**Background**

A maker of network switches needs a two-port shielded cage for QSFP28 modules, with a heat sink over each port. It stands behind the front panel, on a board whose two connectors are already soldered. The board must not be heated again. Technicians swap modules live from the front, without tools. About 100,000 cages are needed a year.

**Goals**

- Hold a module against a 125 N pull on its cable, and stop it against a 60 N push. Its own pull tab must release it.
- Need at most 40 N to insert and 30 N to withdraw.
- Press each sink on the module's top with 5 to 15 N, and carry off 3.5 W per module with the sink at most 40 K above air arriving at 2.5 m/s, front to rear.
- Ground the module on all four sides wherever it lies in its port.
- Leave no opening longer than 3.5 mm at the board round the connectors.
- Cost at most US$4.00 ex works.

**Constraints**

- Ports to SFF-8663: 18.75 ±0.1 mm wide, 8.9 ±0.1 high, pitch 19.00 ±0.1, for modules of 18.35 x 8.5 mm.
- Each module has a latch pocket and release ramp in both sides, with 2.5 mm of usable height. The stop is 29.9 ±0.2 mm behind the latching shoulders, with at least 10.4 mm clear behind it.
- Board: 1.45 mm or thicker, plated holes of 1.05 ±0.05 mm placed to suit the cage. Its front edge lies 4 mm behind the gasket's rear face, and the connectors stand from 40 to 54 mm behind that face.
- A flat front face for the customer's conductive panel gasket.
- Two straight lanes over each port for 2 mm light pipes.
- At most 45 mm wide, 18 mm above the board and 62 mm long behind the gasket. At most 30 g.
- Works from -40 to +85 °C.

**Design reasoning**

Positions run rearward from the gasket face (y) and up from the floor's underside (z), in millimetres.

**What the ports and the pulls demand**

1. **The space between ports sets the construction.** A pitch of 19 less a port of 18.65, the narrowest allowed, leaves 0.35 for everything between two ports. Two single cages would have to share that as two walls of 0.17. A cast housing needs about 0.6. So I make one sheet-metal housing with a single divider of 0.3, which leaves ports 18.725 wide.

2. **The pull is shared by two latches.** 125 N on a module gives 62.5 N at each side. If both modules are pulled at once, the divider passes 125 N to the board, or 25 N for each of its five pins.

**A housing that is also the latch spring**

3. **Shell, floor and divider are hard nickel silver, CuNi18Zn27 R600, yielding at 550 MPa.** It springs, conducts and needs no plating on its cut edges. That saves a process and lets the latches be part of the walls. Shell and floor are 0.25 thick.

4. **The latches are flaps pointing inward and rearward.** They root at y 6.2 and end at 12.85, standing 0.7 into the port. They catch 0.5 on a centred module and 0.3 on one against the far wall. The stop's front face lies at 42.75, 29.9 behind the tips.

5. **Buckling sets the divider's thickness.** An outer flap fills the 2.5 band. The divider's two flaps point opposite ways from one sheet, so each gets 1.125 of height at its tip. As a strut pinned at both ends, with E = 135 GPa, such a flap bears π²EI/L² = 9.87 x 135,000 x 0.00253 / 6.65² = 76 N in 0.3 sheet. In 0.25 sheet it bears 44 N, which fails under 62.5 N. An outer flap bears 98 N.

6. **The stop is a roof tab, 10 wide and 1.4 deep.** The module's top edge loads it 0.53 below the roof's middle: 60 x 0.53 / (10 x 0.25² / 6) = about 305 MPa.

**Holding to a board that is already soldered**

7. **Seventeen press-fit pins replace solder.** Each is 1.15 wide, with an eye of 0.55 x 1.6 whose two beams squeeze together in the hole. At the eye's ends the solid metal is only 0.91 wide, so it clears the smallest hole, 1.00. The floor stands 0.35 off the board, which clears the divider's 0.3 tabs folded beneath it.

8. **Feet close the gap at the board.** Pins alone would leave slots about 8 long under the side walls. So eight feet stand under the rear wall, and from y 38 rearward four under the divider and four under each side wall. Behind y 38 the widest opening under any of them is about 3.05, measured at the board between rounded corners. In front of the connectors, sprung leaves at the floor's rear edge touch the board. Between the two ports' leaves 4.0 would stay open, so the divider's first foot stands there, in a notch of the floor, and leaves 1.85 at each side.

**Contact on every side of the module**

9. **Thin finger strips line the mouth.** Each port has six fingers above, six below and three at each side. Their bows stand 0.47 off the wall, against a largest gap of 0.40, so they touch wherever the module lies. Beryllium copper would spring further, but the price aim favours phosphor bronze. A bow radius of 6.3 in 0.05 foil keeps the strain to 0.025 / 6.3 = 0.4 % when pressed flat.

10. **The flange is die-cast zinc, nickel plated.** Lips folded out of the housing would leave open corners and bow under the gasket. The casting is 40.6 x 12.65 and 2 deep. Four pegs snap into slots in roof and side walls, so no screws take up the 45 width. The die reaches their square faces through notches in the opening.

**A heat sink that rides on the module**

11. **The sink floats.** The module's top may lie anywhere from the roof down to 0.4 below it. A fixed sink would need a soft pad to fill that gap, and sliding modules would tear it. Instead a hard metal pad hangs through a roof window, and a module lying on the floor lifts it by 0.35.

12. **A 20 degree ramp starts the lift.** With a clip load of 5.5 N and a friction of 0.63, the push is 5.5 x tan(20° + 32°) = 7 N. A 45 degree ramp would take 24 N of the 40 N allowed. The ramp begins above the roof's underside, so no module can strike the pad's end.

13. **Pins give the surface.** Each sink has 72, of 1.2 x 1.0, and about 2,070 mm² of upper surface. At an assumed 60 W/m²K, 3.5 W raises it by 28 K. A bare plate of 796 mm² would rise by 73 K. The height limit would allow pins 2 taller, but an extruded gap should be no deeper than three times its width. The wider gaps would then push the outer pins into the clip's rails.

14. **Aluminium 6063 meets the mass limit.** Each sink has about 1.9 cm³. Two in copper would weigh 34 g, more than the whole cage may.

15. **Each sink has its own clip of 0.2 stainless 301.** With one clip across both, a module in one port would change the load on the other. Four spring arms press on the sink's ends. The clip hooks on the roof in front and latches flat on the rear wall, so the whole is only 55.8 long. Its cross members are cut low between the arms, which keeps the two light-pipe lanes open.

**Making 100,000 a year**

- Shell, floor and divider: progressive dies, with reliefs beside the bends. The shell's side walls fold before its rear wall, whose ears wrap them.
- Finger strips: progressive die, then nickel plate. One long strip serves floor and roof of both ports.
- Flange: hot-chamber die casting with 1.5 degrees of draft, tumbled, then copper and nickel plated.
- Heat sink: extruded, sawn, pad and ramp milled, fins cross-cut into pins, anodised. Every cutter crosses the full width except at four small reliefs.
- Clip: progressive die in spring strip. A tie holds the rails while they are bent and is then sheared out. Passivated.
- Bought in: strip, extrusion and casting alloy only.

**Building it from the mouth outward**

1. Weld the divider's finger strip round its nose, and put the divider into the shell from below.
2. Slide the side and roof strips over the front edges and weld them.
3. Push the floor up until its four tabs snap over the walls' barbs.
4. Fold the divider's seven tabs over roof, floor and rear wall.
5. Slide on and weld the floor's strips.
6. Push the flange on until its pegs snap in.
7. Drop in the sinks.
8. Draw each clip's toe under the roof hooks, swing it down and snap its leg on the rear wall.
9. Gauge both ports, the pins' places and the sinks' float.

**Check against the brief**

- Ports: met, 18.725 x 8.9, centres 19.03 apart.
- Stop: met at 29.9, with 12.25 clear behind. The 60 N push is to be tested. A shove of 100 N would bring the tab to about 500 MPa, close to yield.
- 125 N pull: to be tested. The weakest flap has 76 N against 62.5 N, and the divider's strip must not run under 0.29. That sum takes a straight strut pressed on its middle line, so the flap's bend and an off-centre push must be worked out before release.
- Release by the pull tab: to be tested. With a rigid root, an outer flap would see 570 MPa as a centred module passes and 800 MPa when flush. I estimate 330 and 460 MPa, because the wall gives too. A stress model of the whole wall must confirm this, and cover the divider's thicker flaps. Any flap that passes 550 must be reshaped.
- Insertion: to be tested, estimated at 22 N with the connector. Withdrawal: no sum yet, to be worked out and tested against 30 N.
- Sink load: to be tested, estimated at 5.5 N in normal use and 8.5 N at the greatest lift, 0.75. The margin over 5 N is thin: by these figures a port 8.97 high leaves only 5.0. At the greatest lift the ends of the clip's slits come close to yield. So the clip must change: more preload in its arms, and slit ends reshaped to bear it.
- Sink temperature: to be tested, 28 K by the sum above.
- Grounding on four sides: met at nominal sizes, with at least 0.07 of overlap. A port higher than 8.97 or wider than 18.82 would lose it, so the gauge must hold both closer than the standard does.
- Openings at the board: met, at most 3.05 round the connectors, under the rear wall.
- Board and connectors: met. The pins' sizes suit the holes, the flange ends at y 3 and the floor at 39.2. The pins' grip in the board is to be tested.
- Gasket face: met, flat, but its land narrows to about 0.6 beside the side notches, which must be checked against the customer's gasket.
- Light-pipe lanes: met, 2.35 wide.
- Size: met, 40.6 wide, 55.8 long and 16.0 above the board at the greatest lift.
- Mass: met, 24 g.
- -40 to +85 °C: to be tested. Every piece is metal.
- Cost: not costed, so US$4.00 isn't shown. Material, dies, welding and assembly have to be priced at 100,000 a year. Unplated strip, bronze fingers, shared strips and an extruded sink serve it.

Two more points stay open. The anodised sinks are no dependable ground across the roof windows. Either they get a bare, sprung contact to the roof, or the buyer must say what leakage is allowed there. A departing module can also drag its sink 0.45 forward, until the next one pushes it back. If trials show that it sticks, the clip's front feet must reach closer to the pins.

design.py (build123d, millimetres) builds the pieces and their assembly, and ends with product, the parts list, where each made piece names the folder of its shop programs. Its other words: bodies: what moves as one, the first standing still; joins: how the copies of a body hold; joints: a tree, each at 0 in the pose drawn; holds_by: the pair that keeps a setting, or hand, or load; flexible: thin and springy; stops: copies that meet at the end of a range; order: each copy with the way it comes from, and how far; show: about six seconds of the product at work; stands: false if it is held, hung or bolted down; mounted: what a wall, door or bench holds; set: formed after fitting; bends: pressed aside as the other moves; part_of: the larger machine; limbs: a latch, tab or flap that bends as part of its piece; yearly: how many are made in a year; spec: the ratings, loads, sizes and flows of such a product; turn: leaves its place by turning.

FILE: design.py
"""Ganged 1x2 QSFP28 cage, behind-panel type, with two riding heat sinks.

y runs rearward from the flange's face, z up from the floor's underside.
"""
from math import atan, copysign, cos, degrees, radians, sin, sqrt, tan

from build123d import *


# Ports: QSFP cage (SFF-8663), 18.75 x 8.9 for a module of 18.35 x 8.5
PITCH, PORT_H, MODULE_W, MODULE_H = 19, 8.9, 18.35, 8.5
PORT_X, SIDES = (-PITCH / 2, PITCH / 2), (-1, 1)
T, R = 0.25, 0.25  # cage sheet and its inside bend radius
DIVIDER_T = 0.3  # heavier strip, so that its narrow flaps don't buckle under a pull on the module
TEMPER, TENSILE = "CuNi18Zn27 R600", 600  # hard nickel silver strip, which yields at 550 MPa or more
WALL_X, ROOF_Z = PITCH, PORT_H + 2 * T  # middle of a side wall, top of the roof
FRONT_Y, REAR_Y = 0.75, 55.25
PLAY, CORNER = 0.05, 0.15  # round a tab in its slot; punched corners

# Latch flaps and module stop: QSFP, stop 29.9 behind the flaps' tips
FLAP_ROOT_Y, FLAP_BEND_Y, FLAP_TIP_Y, FLAP_SLIT = 6.2, 6.9, 12.85, 0.25
FLAP_IN = 0.7  # bites 0.5 on a centred module and 0.3 on one at the far wall; 460 MPa when flush, since the wall round its root gives too
LATCH_Z, LATCH_H = 3.45, 2.5  # the band in which every flap meets the module's pocket and release ramp
# z of a flap's straight edge, and of its other edge at root and tip
WALL_FLAP = (LATCH_Z + LATCH_H / 2, LATCH_Z - LATCH_H / 2, LATCH_Z - LATCH_H / 2)
FLAP_ROOT_H, FLAP_WAIST_Y, DIVIDER_BEND_Y = 2, 9.4, 6.5  # the divider's two flaps each take half of the band, and are bent close to their roots
DIVIDER_FLAPS = {s: (LATCH_Z + s * FLAP_SLIT / 2, LATCH_Z + s * FLAP_ROOT_H, LATCH_Z + s * LATCH_H / 2) for s in SIDES}
STOP_Y, STOP_W, STOP_DROP = FLAP_TIP_Y + 29.9, 10, 1.4
WINDOW_W, WINDOW_Y = 14.2, 11.9  # roof window for the sink's pad

# Eye-of-needle pins: press fit in plated board holes of 1.05
PIN_Y, REAR_PIN_X = (7.4, 16.4, 25.4, 34.4, 45.6), 17
STANDOFF, TAIL, SHOULDER_W = DIVIDER_T + PLAY, 2.2, 3  # the tabs folded under the floor clear the board
PIN_W, PIN_L, EYE_W, EYE_L = 1.15, 2.6, 0.55, 1.6  # the eye runs on past all that is wider than the hole
REAR_FEET, REAR_FOOT_PITCH = 8, 3.5
FOOT_Y = (38.7, 41.5, 49.8, 53.1)  # under divider and side walls, the first in line with the ground leaves' crowns

# Floor with its snap tabs, and the rear wall's ears
FLOOR_END_Y = 39.2  # open behind for the board's connectors
LEAVES, LEAF_PITCH, LEAF_L, LEAF_SLIT = 7, 2.2, 8, 0.4  # ground leaves
LEAF_PRESS, LEAF_TIP = 0.25, (0.9, 0.2)  # how far board and module bend them back; length and fall of the tip behind the crown
TONGUES, TONGUE_OUT = ((12, 5.4), (37.1, 1.8)), 0.45  # under the side walls: middle, length
TAB_Y, TAB_W, TAB_TOP, FOOT_W = (21.1, 30.1), 3.8, 5, 1.2
TAB_WINDOW, TAB_CATCH_Z = (2.2, 1.6), 3.4
EAR_Z, EAR_STEP_Z, EAR_Y, EAR_STEP_Y = (1.1, 8.7), 4.3, 50.7, 53.9
EAR_CATCH_Y, EAR_CATCH_Z, EAR_GAP = 51.7, 2.7, 0.03
BARB_W, BARB_L, BARB_RISE, BARB_WINDOW = 1.3, 1.3, 15, 1.7

# Divider tabs, folded over roof, floor and rear wall: middle, length, side
ROOF_TABS = ((5.5, 2, 1), (27.5, 3, -1), (47.1, 4, 1))
FLOOR_TABS = ((12, 2, -1), (21, 2, 1), (30, 2, -1))
FOLD_L, FOLD_R, REAR_TAB_H = 1.1, 0.25, 2

# Flange
FLANGE_W, FLANGE_Z, FLANGE_D, FLANGE_R, DRAFT = 40.6, (-1.25, 11.4), 2, 1.7, 1.5
LUG_X, LUG_Z, LUG_L, LUG_W, LUG_R, TOP_LUG_H, SIDE_LUG_H = 5.1, 4.6, 1, 2.2, 0.3, 1.7, 0.7
LIP, NOTCH_W = 0.6, 2.7
SEAT_GAP = 0.2  # room for the finger strips' sprung hems
PEG_W, PEG_L = 1.4, 0.7  # slots in roof and side walls, into which a peg cast under each lug snaps
PEG_H, PEG_LAND, PEG_PLAY = 0.43, 0.1, 0.1  # a peg's height, the flat between its square face and its ramp, and its room in the slot
PEG_Y, PEG_FACE_Y = FLANGE_D + PEG_L / 2, FLANGE_D + PEG_PLAY
SEAT_X = WALL_X + T / 2 + SEAT_GAP

# Finger strips
FOIL, HEM_R, HEM_END_Y = 0.05, 0.1, 1.9
FLARE_Y, FLARE_R, FLARE_PRELOAD = 0.9, 0.5, 6  # the hem flares out, so many degrees further than it sits, and presses on the flange
BOW_Y, BOW_H, BOW_R = (2, 6.9), 0.63, 6.3  # gentle enough to spring back when pressed flat
LONG_FINGERS, SIDE_FINGERS = (6, 2.85), (3, 2.65)  # count, pitch
BOW_PRELOAD = 0.5  # degrees further than it sits, so that each tip presses on its wall
FINGER_SLIT, SLIT_Y = 0.35, 1.6

# Heat sink
SINK_W, SINK_Y, SINK_H, BASE_Z, LEDGE_Z = 18.6, (8.5, 51.3), 6.5, 11, 10.8
FIN_W, FIN_X = 1.2, (-7.3, -4.8, -1.25, 1.25, 4.8, 7.3)
ROWS, ROW_PITCH, ROW_Y, ROW_L = 12, 3, 12.9, 1
LIFT, PAD_PLAY = 0.35, 0.15
RAMP_H, RAMP_ANGLE = 0.8, 20  # the module lifts the pad by a ramp that begins inside the roof
RAMP_L = RAMP_H / tan(radians(RAMP_ANGLE))
PAD_W, PAD_Y, PAD_Z = WINDOW_W - 2 * PAD_PLAY, (WINDOW_Y + PAD_PLAY, STOP_Y - PAD_PLAY), T + MODULE_H - LIFT
RELIEFS = [(y, length + 2) for y, length, _ in ROOF_TABS[1:]]  # over the divider's folded tabs
RELIEF_H, RELIEF_IN, RELIEF_R = 0.5, 1.7, 1.4

# Clip
CLIP_T, CLIP_W, CLIP_Z, CLIP_Y, CLIP_LEAN = 0.2, 16.5, 12.35, 6.7, 20
CLIP_R, LIP_R = 4 * CLIP_T, 6 * CLIP_T  # least radii across and along the strip's grain
BAR_Z, BAR_R = (10.1, 11), 0.5  # lower and upper edge of the cross members
RAIL_X, RAIL_Y = CLIP_W / 2, (10.6, 50.7)  # inner edges, 0.35 clear of the pins
LIP_X, LIP_Y, LIP_L, LIP_ANGLE = 8.82, (9, 53.2), 0.57, 30  # low lips, for that radius
ARM_X, ARM_W, ARM_SLIT, ARM_ANGLE, ARM_FOOT = 5.6, 2.2, 0.5, 45, 0.9
ARM_FLAT = (3, 3.8)  # front and rear

ARM_PRELOAD, TOE_PRELOAD = (13, 10), 5
TOE_W, TOE_Y, CLIP_PLAY = 14.6, 3.6, 0.1
HOOK_X, HOOK_Y, HOOK_W, HOOK_L, HOOK_H = 4, 5.6, 1.8, 1.2, 0.5  # lanced from the roof, through windows in the toe
LEG_LEAN, LEG_END_Z, LEG_SLIT_Z, LEG_BARB_X, LEG_CATCH_Z = 2.5, 3.5, 9.5, 2.8, 4.5  # only its end bears on the rear wall

MIN_Y = (Align.CENTER, Align.MIN)


def strip(points, thickness=T, radii=R):
    """Section of a bent strip, from the corners of its middle line and its inside radii."""
    radii = radii if isinstance(radii, list) else [radii] * (len(points) - 2)
    with BuildSketch() as section:
        with BuildLine():
            FilletPolyline(*points, radius=[r + thickness / 2 for r in radii])
        trace(line_width=thickness)
    return section.sketch


def band(points, places, width, thickness=T, radii=R):
    """A bent strip whose middle line runs through points (y, z), once at each x of places."""
    with BuildPart() as bent:
        with BuildSketch(*[Plane.YZ.offset(x) for x in places]):
            add(strip(points, thickness, radii))
        extrude(amount=width / 2, both=True)
    return bent.part


def lanced(sheet, places, width, length, line):
    """The sheet with a tongue raised at each place: a plane at its root, y along the tongue, z the way it rises."""
    with BuildPart() as barbed:
        add(sheet)
        with Locations(*places):
            Box(width, length, T, align=(*MIN_Y, Align.CENTER), mode=Mode.SUBTRACT)
            add(band([(-T, 0), (0, 0), *line], [0], width))
    return barbed.part


def board_pins(places, feet):
    """Eye-of-needle pins with their shoulders, and plain feet, under a wall's edge."""
    with BuildSketch() as pins:
        with Locations([(u, -STANDOFF) for u in places]):
            RectangleRounded(SHOULDER_W, 1, R, align=MIN_Y)
            with Locations((0, PIN_L / 2 - TAIL)):
                Ellipse(PIN_W / 2, PIN_L / 2)
                Ellipse(EYE_W / 2, EYE_L / 2, mode=Mode.SUBTRACT)
        with Locations([(u, -STANDOFF) for u in feet]):
            RectangleRounded(FOOT_W, FOOT_W, CORNER, align=MIN_Y)
    return pins.sketch


def tab_slots(tabs):
    """Slots for the divider's tabs, with room for the bend on the side that each is folded to."""
    with BuildSketch() as slots:
        for y, length, side in tabs:
            with Locations((side * (FOLD_R - PLAY) / 2, y)):
                Rectangle(DIVIDER_T + FOLD_R + PLAY, length + 2 * PLAY)
    return slots.sketch


def flap_window(*flaps, thickness=T):
    """The opening that these flaps stand in, to one thickness past their tips. The slits beside their roots end round."""
    start, height = FLAP_ROOT_Y + FLAP_SLIT / 2, max(map(max, flaps)) - min(map(min, flaps))
    with BuildSketch() as window:
        with Locations((start, LATCH_Z)):
            Rectangle(FLAP_TIP_Y + thickness - start, height + 2 * FLAP_SLIT, align=(Align.MIN, Align.CENTER))
        fillet(window.vertices().group_by(Axis.X)[-1], CORNER)
        for edge, root, _ in flaps:
            beside = copysign(FLAP_SLIT / 2, edge - root)
            with Locations((start, edge + beside), (start, root - beside)):
                Circle(FLAP_SLIT / 2)
    return window.sketch


def flap(x, way, edge, root, tip, thickness=T, bend=FLAP_BEND_Y):
    """A latch flap in the wall at x, pointing rearward and into the port."""
    start, end = FLAP_ROOT_Y - 1, FLAP_TIP_Y + PLAY
    with BuildPart() as latch:
        with BuildSketch():
            add(strip([(x, start), (x, bend), (x + way * FLAP_IN, FLAP_TIP_Y)], thickness, 2 * R))
        extrude(amount=ROOF_Z)
        with BuildSketch(Plane.YZ.offset(x)):
            Polygon((start, edge), (end, edge), (end, tip), (FLAP_WAIST_Y, tip), (bend + FLAP_SLIT, root), (start, root), align=None)
        extrude(amount=1, both=True, mode=Mode.INTERSECT)
    return latch.part


def clip_front(z):
    """The point (y, z) in the middle of the clip's leaning front member."""
    return CLIP_Y - (CLIP_Z - CLIP_T / 2 - z) * tan(radians(CLIP_LEAN)), z


def clip_rear(z):
    """The same for its leg."""
    return REAR_Y + CLIP_T / 2 + (z - LEG_END_Z) * tan(radians(LEG_LEAN)), z


def barb_places():
    """Roots of the shell's barbs for floor, ears and clips."""
    return ([Plane((s * WALL_X, y, TAB_CATCH_Z - BARB_L), (0, s, 0), (s, 0, 0)) for s in SIDES for y in TAB_Y]
            + [Plane((s * WALL_X, EAR_CATCH_Y + BARB_L, EAR_CATCH_Z), (0, 0, s), (s, 0, 0)) for s in SIDES]
            + [Plane((x + s * LEG_BARB_X, REAR_Y - T / 2, LEG_CATCH_Z + BARB_L), (1, 0, 0), (0, 1, 0)) for x in PORT_X for s in SIDES])


def hook_places():
    return [Plane((x + s * HOOK_X, HOOK_Y, ROOF_Z - T / 2), (-1, 0, 0), (0, 0, 1)) for x in PORT_X for s in SIDES]


def peg_slots(places, rotation=0):
    with BuildSketch() as slots:
        with Locations(places):
            RectangleRounded(PEG_W, PEG_L, CORNER, rotation=rotation)
    return slots.sketch


def ears():
    """The rear wall's ears, which wrap the side walls."""
    x, rear = WALL_X + T + EAR_GAP, REAR_Y - T / 2
    with BuildPart() as wrap:
        with BuildSketch(Plane.XY.offset(EAR_Z[0])):
            for s in SIDES:
                add(strip([(s * REAR_PIN_X, rear), (s * x, rear), (s * x, EAR_Y)]))
        extrude(amount=EAR_Z[1] - EAR_Z[0])
        with BuildSketch(Plane.YZ):
            with Locations((EAR_STEP_Y, EAR_STEP_Z)):
                RectangleRounded(ROOF_Z, ROOF_Z, R, align=(Align.MAX, Align.MIN))
            with Locations((EAR_CATCH_Y - PLAY + BARB_WINDOW / 2, EAR_CATCH_Z)):
                RectangleRounded(BARB_WINDOW, BARB_WINDOW, CORNER)
        extrude(amount=x + T, both=True, mode=Mode.SUBTRACT)
    return wrap.part


def folded_shell():
    """The shell without its barbs and hooks."""
    roof, rear, stop = ROOF_Z - T / 2, REAR_Y - T / 2, STOP_Y + T / 2
    wall_end, wall_top = REAR_Y - 2 * T - R, ROOF_Z - T - R
    with BuildPart() as shell:
        # roof and side walls
        with BuildSketch(Plane.XZ.offset(-FRONT_Y)):
            add(strip([(-WALL_X, wall_top - 1), (-WALL_X, roof), (WALL_X, roof), (WALL_X, wall_top - 1)]))
        extrude(amount=FRONT_Y - wall_end)
        with BuildSketch(*[Plane.YZ.offset(s * WALL_X) for s in SIDES]):
            with Locations((FRONT_Y, T)):
                Rectangle(wall_end - FRONT_Y, wall_top - T, align=Align.MIN)
            with Locations([(y, T) for y in TAB_Y]):
                RectangleRounded(TAB_W + 1, 2 * R, CORNER, mode=Mode.SUBTRACT)
            add(board_pins(PIN_Y, TAB_Y + FOOT_Y))
            add(flap_window(WALL_FLAP), mode=Mode.SUBTRACT)
            add(peg_slots([(PEG_Y, LUG_Z)], 90), mode=Mode.SUBTRACT)
        extrude(amount=T / 2, both=True)
        add([flap(s * WALL_X, -s, *WALL_FLAP) for s in SIDES])
        # rear wall, with a pin at each end, a row of feet between them and a notch for the divider's tab
        add(band([(wall_end - 1, roof), (rear, roof), (rear, T)], [0], 2 * REAR_PIN_X + SHOULDER_W))
        with BuildSketch(Plane.XZ.offset(-rear)):
            add(board_pins([s * REAR_PIN_X for s in SIDES], [(n - (REAR_FEET - 1) / 2) * REAR_FOOT_PITCH for n in range(REAR_FEET)]))
        extrude(amount=T / 2, both=True)
        with BuildSketch(Plane.XY.offset(T)):
            add(tab_slots([(rear, T, 1)]))
        extrude(amount=REAR_TAB_H + PLAY, mode=Mode.SUBTRACT)
        add(ears())
        # windows for the pads; slots for divider and flange; the modules' stops
        with BuildSketch(Plane.XY.offset(ROOF_Z)):
            with Locations([(x, WINDOW_Y) for x in PORT_X]):
                RectangleRounded(WINDOW_W, STOP_Y + 2 * T + R - WINDOW_Y, R, align=MIN_Y)
            add(tab_slots(ROOF_TABS))
            add(peg_slots([(s * LUG_X, PEG_Y) for s in SIDES]))
        extrude(amount=-T, mode=Mode.SUBTRACT)
        add(band([(stop + 1, roof), (stop, roof), (stop, ROOF_Z - T - STOP_DROP)], PORT_X, STOP_W))
    return shell.part


def make_shell():
    barb = [(BARB_L * cos(radians(BARB_RISE)), BARB_L * sin(radians(BARB_RISE)))]
    hook = [(HOOK_H, HOOK_H), (HOOK_L - HOOK_H * (sqrt(2) - 1), HOOK_H)]
    barbed = lanced(folded_shell(), barb_places(), BARB_W, BARB_L, barb)
    return lanced(barbed, hook_places(), HOOK_W, HOOK_L, hook)


def make_floor():
    edge, tab_x, root = WALL_X - T / 2 - PLAY, WALL_X + T, FLOOR_END_Y - LEAF_L
    with BuildPart() as floor:
        with BuildSketch():
            with Locations((0, FRONT_Y)):
                Rectangle(2 * edge, FLOOR_END_Y - FRONT_Y, align=MIN_Y)
                RectangleRounded(2 * WALL_X + T, PIN_Y[0] - SHOULDER_W / 2 - PLAY - FRONT_Y, CORNER, align=MIN_Y)
            for y, length in TONGUES:
                with Locations((0, y)):
                    RectangleRounded(2 * (WALL_X + TONGUE_OUT) + T, length, CORNER)
            # slots for the divider's pins and tabs, and a notch for its first foot
            with Locations([(0, y) for y in PIN_Y[:-1]]):
                Rectangle(DIVIDER_T + 2 * PLAY, SHOULDER_W + 2 * PLAY, mode=Mode.SUBTRACT)
            with Locations((0, FOOT_Y[0])):
                Rectangle(DIVIDER_T + 2 * PLAY, FOOT_W + 2 * PLAY, mode=Mode.SUBTRACT)
            add(tab_slots(FLOOR_TABS), mode=Mode.SUBTRACT)
            with Locations([(x, root) for x in PORT_X]):
                Rectangle(LEAVES * LEAF_PITCH + LEAF_SLIT, LEAF_L, align=MIN_Y, mode=Mode.SUBTRACT)
        extrude(amount=T)
        # ground leaves, by turns down to the board and up to the module; each bears with a round crown
        for first, rise in enumerate((-STANDOFF - LEAF_PRESS, LEAF_PRESS)):
            places = [x + (n - LEAVES // 2) * LEAF_PITCH for x in PORT_X for n in range(first, LEAVES, 2)]
            crown, tip = (FLOOR_END_Y - LEAF_TIP[0], T / 2 + rise), (FLOOR_END_Y, T / 2 + rise - copysign(LEAF_TIP[1], rise))
            leaf = [(root - 1, T / 2), (root + LEAF_SLIT, T / 2), crown, tip]
            add(band(leaf, places, LEAF_PITCH - LEAF_SLIT, radii=2 * R))
        # snap tabs, each with a window for its barb and a slot for the wall's foot
        with BuildSketch(*[Plane.XZ.offset(-y) for y in TAB_Y]):
            for s in SIDES:
                add(strip([(s * tab_x, TAB_TOP), (s * tab_x, T / 2), (s * (edge - 1), T / 2)]))
        extrude(amount=TAB_W / 2, both=True)
        with BuildSketch(*[Plane.YZ.offset(s * tab_x) for s in SIDES]):
            with Locations([(y, TAB_CATCH_Z + PLAY - TAB_WINDOW[1] / 2) for y in TAB_Y]):
                RectangleRounded(*TAB_WINDOW, CORNER)
            with Locations([(y, 0) for y in TAB_Y]):
                Rectangle(FOOT_W + 2 * PLAY, 2 * (T + R + 2 * PLAY))
        extrude(amount=tab_x - edge + PLAY, both=True, mode=Mode.SUBTRACT)
    return floor.part


def make_divider(folded=True):
    """The wall between the ports. As stamped, its tabs stand straight."""
    with BuildPart() as divider:
        with BuildSketch(Plane.YZ):
            with Locations((FRONT_Y, T)):
                RectangleRounded(REAR_Y - T - PLAY - FRONT_Y, PORT_H, R, align=Align.MIN)
            add(board_pins(PIN_Y, FOOT_Y))
            add(flap_window(*DIVIDER_FLAPS.values(), thickness=DIVIDER_T), mode=Mode.SUBTRACT)
        extrude(amount=DIVIDER_T / 2, both=True)
        add([flap(0, s, *DIVIDER_FLAPS[s], DIVIDER_T, DIVIDER_BEND_Y) for s in SIDES])
        # each tab stands on a plane across it: y outward from the face that it is folded over
        tabs = ([(Plane((0, y, ROOF_Z), (1, 0, 0), (0, -1, 0)), length, side) for y, length, side in ROOF_TABS]
                + [(Plane((0, y, 0), (1, 0, 0), (0, 1, 0)), length, side) for y, length, side in FLOOR_TABS]
                + [(Plane((0, REAR_Y, T + REAR_TAB_H / 2)), REAR_TAB_H, 1)])
        for plane, length, side in tabs:
            section = strip([(0, -1), (0, DIVIDER_T / 2), (side * FOLD_L, DIVIDER_T / 2)], DIVIDER_T, FOLD_R)
            with BuildSketch(plane):
                if folded:
                    add(section)
                else:
                    with Locations((0, -1)):
                        Rectangle(DIVIDER_T, section.area / DIVIDER_T, align=MIN_Y)
            extrude(amount=length / 2, both=True)
    return divider.part


def finger_strip(fingers, pitch, wall=T, both_sides=False):
    """Bowed fingers, hemmed round the front edge of a wall whose middle is z = 0. The hem's flare leads it on and reaches the flange's seat."""
    face, nose = (wall + FOIL) / 2, FRONT_Y - HEM_R - FOIL / 2
    seat = (wall - FOIL) / 2 + SEAT_GAP + (HEM_END_Y - LIP) * tan(radians(DRAFT))
    bow = [(nose, face), (BOW_Y[0], face), (sum(BOW_Y) / 2, face + BOW_H), (BOW_Y[1], face)]
    radii = [HEM_R, BOW_R, BOW_R]
    if both_sides:
        points, radii = [(y, -z) for y, z in bow[::-1]] + bow, radii[::-1] + radii
    else:
        points, radii = [(HEM_END_Y, -seat), (FLARE_Y, -face - PLAY), (nose, -face - PLAY)] + bow, [FLARE_R, HEM_R] + radii
    with BuildPart() as spring:
        add(band(points, [0], fingers * pitch - FINGER_SLIT, FOIL, radii))
        with BuildSketch():
            with Locations((0, SLIT_Y)), GridLocations(pitch, 0, fingers - 1, 1):
                RectangleRounded(FINGER_SLIT, BOW_Y[1], CORNER, align=MIN_Y)
        extrude(amount=2 * BOW_H, both=both_sides, mode=Mode.SUBTRACT)
    return spring.part


def make_long_spring():
    return finger_strip(*LONG_FINGERS)


def make_side_spring():
    return finger_strip(*SIDE_FINGERS)


def make_divider_spring():
    return finger_strip(*SIDE_FINGERS, DIVIDER_T, both_sides=True)


def lug_places():
    """For each lug of the flange, a plane on the seat's wall (y rearward, z outward), and the metal's height over it."""
    return ([(Plane((s * LUG_X, 0, ROOF_Z + SEAT_GAP), (1, 0, 0), (0, 0, 1)), TOP_LUG_H) for s in SIDES]
            + [(Plane((s * SEAT_X, 0, LUG_Z), (0, 0, -s), (s, 0, 0)), SIDE_LUG_H) for s in SIDES])

def notches():
    """The way by which the die reaches each peg's square face from the front. It runs out level with the seat."""
    depth = (2 * PEG_FACE_Y - LIP) * tan(radians(DRAFT))
    with BuildPart() as ways:
        with BuildSketch(*[Plane(place.offset(depth).origin, place.x_dir, (0, 1, 0)) for place, _ in lug_places()]):
            Rectangle(NOTCH_W, NOTCH_W, align=MIN_Y)
        extrude(amount=PEG_FACE_Y, taper=DRAFT)
    return ways.part

def make_flange():
    """The frame round both ports. Roof and side walls spring over the ramps of its four pegs."""
    low, high = FLANGE_Z
    back, end = Plane.XZ.offset(-FLANGE_D), FLANGE_D + LUG_L
    peg_root = (end - LIP) * tan(radians(DRAFT))
    with BuildPart() as flange:
        with BuildSketch(back) as outline:
            with Locations((0, low)):
                RectangleRounded(FLANGE_W, high - low, FLANGE_R, align=MIN_Y)
        extrude(amount=FLANGE_D, taper=DRAFT)
        fillet(flange.faces().sort_by(Axis.Y)[0].edges(), R)
        # rail under the floor, lugs on roof and side walls
        with BuildSketch(back):
            add(outline.sketch_local)
            split(bisect_by=Plane.XZ.offset(SEAT_GAP))
        extrude(amount=-LUG_L, taper=DRAFT)
        for place, height in lug_places():
            with BuildSketch(Plane(place.origin, place.y_dir, place.x_dir)) as lug:
                Polygon((FLANGE_D, 0), (end, 0), (end, height), (FLANGE_D, height), align=None)
                fillet(lug.vertices().group_by(Axis.Y)[-1].sort_by(Axis.X)[-1], LUG_R)
            extrude(amount=LUG_W / 2, both=True)
        # opening, with a notch at each lug, and behind its lip the seat for the cage's mouth
        with BuildSketch(Plane.XZ):
            with Locations((0, ROOF_Z / 2)):
                RectangleRounded(2 * WALL_X - T + PLAY, PORT_H + 2 * PLAY, 0.4)
        extrude(amount=-FLANGE_D, taper=DRAFT, mode=Mode.SUBTRACT)
        add(notches(), mode=Mode.SUBTRACT)
        with BuildSketch(Plane.XZ.offset(-LIP)):
            with Locations((0, ROOF_Z / 2)):
                RectangleRounded(2 * SEAT_X, ROOF_Z + 2 * SEAT_GAP, 0.4)
        extrude(amount=LIP - end, taper=-DRAFT, mode=Mode.SUBTRACT)
        # pegs, which once plated end just short of the ports
        with BuildSketch(*[Plane(place.origin, place.y_dir, place.x_dir) for place, _ in lug_places()]):
            Polygon((PEG_FACE_Y, -PEG_H), (PEG_FACE_Y + PEG_LAND, -PEG_H), (end, peg_root), (PEG_FACE_Y, peg_root), align=None)
        extrude(amount=PEG_W / 2 - PEG_PLAY, both=True)
    return flange.part


def sink_profile(skim=0):
    """The extrusion: base, pad and six fins."""
    with BuildSketch() as profile:
        with Locations((0, ROOF_Z)):
            Rectangle(SINK_W, BASE_Z - ROOF_Z, align=MIN_Y)
        with Locations((0, PAD_Z - skim)):
            Rectangle(PAD_W, ROOF_Z - PAD_Z + skim, align=MIN_Y)
        with Locations([(x, BASE_Z) for x in FIN_X]):
            Rectangle(FIN_W, PAD_Z + SINK_H - BASE_Z, align=MIN_Y)
    return profile.sketch


def make_heat_sink():
    front, rear = SINK_Y
    with BuildPart() as sink:
        with BuildSketch(Plane.XZ.offset(-front)):
            add(sink_profile())
        extrude(amount=front - rear)
        # cross cuts leave the pins, and a ledge at each end
        with BuildSketch(Plane.XY.offset(LEDGE_Z)):
            with Locations((0, front)):
                Rectangle(SINK_W, rear - front, align=MIN_Y)
            with Locations([(0, ROW_Y + n * ROW_PITCH) for n in range(ROWS)]):
                Rectangle(SINK_W, ROW_L, mode=Mode.SUBTRACT)
        extrude(amount=SINK_H, mode=Mode.SUBTRACT)
        # the pad's ends, with the ramp that the module meets
        with BuildSketch(Plane.YZ):
            Polygon((front, PAD_Z), (PAD_Y[0] + RAMP_L, PAD_Z), (PAD_Y[0], PAD_Z + RAMP_H), (PAD_Y[0], ROOF_Z), (front, ROOF_Z), align=None)
            with Locations((PAD_Y[1], PAD_Z)):
                Rectangle(rear - PAD_Y[1], ROOF_Z - PAD_Z, align=Align.MIN)
        extrude(amount=SINK_W / 2, both=True, mode=Mode.SUBTRACT)
        with BuildSketch(Plane.XY.offset(ROOF_Z)):
            for y, length in RELIEFS:
                with Locations([(s * SINK_W / 2, y) for s in SIDES]):
                    RectangleRounded(2 * RELIEF_IN, length, RELIEF_R)
        extrude(amount=RELIEF_H, mode=Mode.SUBTRACT)
    return sink.part


def make_clip(tie=None):
    """As stamped it has a tie (y, width) between the rails, which is then cut out."""
    top, toe, ledge = CLIP_Z - CLIP_T / 2, ROOF_Z + CLIP_T / 2, LEDGE_Z + CLIP_T / 2
    run, lip, sheet = (top - ledge) / tan(radians(ARM_ANGLE)), radians(LIP_ANGLE), (CLIP_T, CLIP_R)
    rear, slit_x = clip_rear(top)[0], ARM_X + (ARM_W + ARM_SLIT) / 2
    with BuildPart() as clip:
        # frame: the front member with its toe, and the rear one, which runs on as the leg
        add(band([clip_front(BAR_Z[0]), (CLIP_Y, top), (rear, top), clip_rear(LEG_END_Z)], [0], CLIP_W, *sheet))
        add(band([clip_front(BAR_Z[1]), clip_front(toe), (TOE_Y, toe)], [0], TOE_W, *sheet))
        # both are cut down between the arms, and round-ended slits part the arms from the rails
        with BuildSketch(Plane.XZ), Locations((0, BAR_Z[1])):
            RectangleRounded(2 * ARM_X - ARM_W, CLIP_Z, BAR_R, align=MIN_Y)
            with GridLocations(2 * slit_x, 0, 2, 1):
                RectangleRounded(ARM_SLIT, CLIP_Z, ARM_SLIT / 2 - 0.01, align=MIN_Y)
        extrude(amount=-rear - CLIP_T, mode=Mode.SUBTRACT)
        # the slits run on down the leg, which softens the rear arms; windows for the rear wall's barbs
        with BuildSketch(Plane.XZ.offset(1 - REAR_Y)):
            with Locations([(s * slit_x, LEG_SLIT_Z) for s in SIDES]):
                RectangleRounded(ARM_SLIT, CLIP_Z, ARM_SLIT / 2 - 0.01, align=MIN_Y)
            with Locations([(s * LEG_BARB_X, LEG_CATCH_Z) for s in SIDES]):
                RectangleRounded(BARB_W + 2 * CLIP_PLAY, BARB_WINDOW, CORNER, align=MIN_Y)
        extrude(amount=-2, mode=Mode.SUBTRACT)
        # two rails with upturned lips
        with BuildSketch(Plane.XZ.offset(-LIP_Y[0])):
            for s in SIDES:
                add(strip([(s * RAIL_X, top), (s * LIP_X, top), (s * (LIP_X + LIP_L * cos(lip)), top + LIP_L * sin(lip))], CLIP_T, LIP_R))
        extrude(amount=LIP_Y[0] - LIP_Y[1])
        with BuildSketch(Plane.XY.offset(top)):
            with Locations((0, RAIL_Y[0])):
                window = Rectangle(2 * RAIL_X, RAIL_Y[1] - RAIL_Y[0], align=MIN_Y)
            chamfer(window.vertices(), RAIL_X - slit_x)
            with Locations((0, CLIP_Y + 2)):
                Rectangle(2 * slit_x, rear - CLIP_Y - 4, align=MIN_Y)
        extrude(amount=CLIP_T, both=True, mode=Mode.SUBTRACT)
        if tie:
            with Locations((0, tie[0], top)):
                Box(CLIP_W, tie[1], CLIP_T)
        # four spring arms, with their feet on the sink's ledges
        for y, way, flat in (CLIP_Y, 1, ARM_FLAT[0]), (rear, -1, ARM_FLAT[1]):
            arm = [(y + way * u, z) for u, z in ((1, top), (flat, top), (flat + run, ledge), (flat + run + ARM_FOOT, ledge))]
            add(band(arm, [s * ARM_X for s in SIDES], ARM_W, *sheet))
        # windows in the toe, whose front edges the arms' pull keeps under the roof's hooks
        with BuildSketch(Plane.XY.offset(ROOF_Z)), Locations([(s * HOOK_X, HOOK_Y - HOOK_H - PLAY) for s in SIDES]):
            Rectangle(HOOK_W + 2 * CLIP_PLAY, HOOK_L + HOOK_H, align=MIN_Y)
        extrude(amount=BAR_Z[0] - ROOF_Z, mode=Mode.SUBTRACT)
    return clip.part


UP = STANDOFF + TAIL  # the pins' tips are the lowest points

FLAP_FLUSH, FLAP_SWING = (round(degrees(atan((FLAP_IN - gap) / (FLAP_TIP_Y - FLAP_ROOT_Y))), 1) for gap in (0, (PITCH - T - MODULE_W) / 2))
PORTS = {"left": -1, "right": 1}

LATCHES = [latch for port, s in PORTS.items() for latch in (
    (f"{port} outer latch", "Shell-1", s * WALL_X, -s, WALL_FLAP), (f"{port} inner latch", "Divider-1", 0, s, DIVIDER_FLAPS[s]))]


def latches(angle, *ports):
    return {f"{port} {which} latch": angle for port in ports for which in ("outer", "inner")}


if __name__ == "__main__":
    long_spring, side_spring, sink, clip = make_long_spring(), make_side_spring(), make_heat_sink(), make_clip()
    assembly = Compound(children=[
        Location((0, 0, UP)) * make_shell(),  # Shell-1
        Location((0, 0, UP)) * make_floor(),  # Floor-1
        Location((0, 0, UP)) * make_divider(),  # Divider-1
        Location((0, 0, UP)) * make_flange(),  # Flange-1
        *[Location((x, 0, UP + T / 2)) * long_spring for x in PORT_X],  # Long spring
        *[Location((x, 0, UP + ROOF_Z - T / 2), (0, 180, 0)) * long_spring for x in PORT_X],  # Long spring
        *[Location((s * WALL_X, 0, UP + ROOF_Z / 2), (0, -s * 90, 0)) * side_spring for s in SIDES],  # Side spring
        Location((0, 0, UP + ROOF_Z / 2), (0, 90, 0)) * make_divider_spring(),  # Divider spring-1
        *[Location((x, 0, UP)) * sink for x in PORT_X],  # Heat sink
        *[Location((x, 0, UP)) * clip for x in PORT_X],  # Clip
    ])

# the strip's grade and temper are TEMPER
CAGE = {"material": "nickel silver", "finish": "#b4b3a2 nickel silver"}
FINGERS = {"material": "phosphor bronze", "finish": "#7d7b74 nickel", "flexible": True}
product = {
    "name": "1x2 QSFP28 cage with riding heat sinks",
    "yearly": 100000,
    "part_of": "network switch",
    "stands": False,
    "mounted": ["Shell-1", "Divider-1"],  # by their pins, in the customer's board
    "pieces": {
        "Shell": {"folder": "shell", **CAGE},
        "Floor": {"folder": "floor", **CAGE},
        "Divider": {"folder": "divider", **CAGE, "set": True},
        "Flange": {"folder": "flange", "material": "zinc", "finish": "#adaeab nickel"},
        "Long spring": {"folder": "long_spring", **FINGERS},
        "Side spring": {"folder": "side_spring", **FINGERS},
        "Divider spring": {"folder": "divider_spring", **FINGERS},
        "Heat sink": {"folder": "heat_sink", "material": "aluminium 6063-T6", "finish": "#6b635a anodised aluminium"},
        "Clip": {"folder": "clip", "material": "stainless spring steel 301", "finish": "#9c9c9b stainless steel", "flexible": True},
    },
    "bodies": {"cage": [], "left sink": ["Heat sink-1"], "right sink": ["Heat sink-2"]},
    "joins": [
        ["Floor-1", "Shell-1", "snap"], ["Flange-1", "Shell-1", "snap"],
        ["Divider-1", "Shell-1", "stake"], ["Divider-1", "Floor-1", "stake"],  # tabs folded over once the floor is on
        ["Clip-1", "Shell-1", "snap"], ["Clip-2", "Shell-1", "snap"],
        # laser spot welds through the plated strips, on the flat band just inside the mouth
        ["Long spring-1", "Floor-1", "weld"], ["Long spring-2", "Floor-1", "weld"],
        ["Long spring-3", "Shell-1", "weld"], ["Long spring-4", "Shell-1", "weld"],
        ["Side spring-1", "Shell-1", "weld"], ["Side spring-2", "Shell-1", "weld"],
        ["Divider spring-1", "Divider-1", "weld"],
    ],
    # the module lifts a sink by LIFT, or until its own top meets the roof; the clip returns it
    "joints": [{"name": f"{port} lift", "type": "slide", "on": "cage", "moves": f"{port} sink", "at": [x, sum(PAD_Y) / 2, UP + ROOF_Z],
                "axis": [0, 0, 1], "range": [0, ROOF_Z - T - PAD_Z], "holds_by": "load"} for port, x in zip(PORTS, PORT_X)],
    "stops": [{"joint": f"{port} lift", "at": 0, "between": [f"Heat sink-{n}", "Shell-1"]} for n, port in enumerate(PORTS, 1)],
    "bends": [["Clip-1", "Heat sink-1"], ["Clip-2", "Heat sink-2"]],
    "limbs": [{"name": name, "of": copy, "at": [x, FLAP_ROOT_Y, edges[0]], "axis": [0, 0, way], "range": [0, FLAP_FLUSH],
               "box": [[x - 1, FLAP_ROOT_Y, min(edges) - PLAY], [x + 1, FLAP_TIP_Y + 2 * PLAY, max(edges) + PLAY]]}
              for name, copy, x, way, edges in LATCHES],
    "order": [
        {"put": ["Shell-1"]},
        # a fixture places each finger strip and holds its tips off the wall as it goes on
        {"group": "divider", "steps": [{"put": ["Divider-1"]}, {"put": ["Divider spring-1"], "from": [0, -1, 0], "travel": 10}]},
        {"put": ["@divider"], "from": [0, 0, -1], "travel": 15},
        {"put": ["Side spring-1", "Side spring-2", "Long spring-3", "Long spring-4"], "from": [0, -1, 0], "travel": 10},
        {"put": ["Floor-1"], "from": [0, 0, -1], "travel": 10},
        {"put": ["Long spring-1", "Long spring-2"], "from": [0, -1, 0], "travel": 10},
        {"put": ["Flange-1"], "from": [0, -1, 0], "travel": 6},
        {"put": ["Heat sink-1", "Heat sink-2"], "from": [0, 0, 1], "travel": 5},
        # the toe is drawn back under the hooks, then the clip is swung down until its leg snaps
        *[{"put": [f"Clip-{n}"], "turn": {"at": [x, TOE_Y, UP + ROOF_Z], "axis": [1, 0, 0], "angle": 8},
           "path": [[0, -0.5, 0], [0, 0, 12]]} for n, x in enumerate(PORT_X, 1)],
    ],
    "show": [*[step for port in PORTS for step in ({"move": {**latches(FLAP_SWING, port), f"{port} lift": LIFT}, "seconds": 1.2},
                                                   {"move": latches(0, port), "seconds": 0.5})],
             {"move": latches(FLAP_SWING, *PORTS), "seconds": 1},
             {"move": {**latches(0, *PORTS), "left lift": 0, "right lift": 0}, "seconds": 1.5}],
    "spec": {"mates": [["Shell-1", "QSFP cage"]], "grams": 24, "celsius": [-40, 85],
             "air": {"in": [0, -1, 0], "watts": 7, "rise": 15, "m_s": 2.5},  # the host's air, over the sinks
             # the two flaps of a port share a pull of 125 on the module; its stop takes a push of 60
             "loads": [{"on": copy, "newtons": 125 / 2, "way": [0, -1, 0], "at": [x + way * FLAP_IN, FLAP_TIP_Y, UP + (edge + tip) / 2]}
                       for _, copy, x, way, (edge, _, tip) in LATCHES[2:]]
             + [{"on": "Shell-1", "newtons": 60, "way": [0, 1, 0], "at": [PORT_X[1], STOP_Y, UP + T + MODULE_H]}]},
}
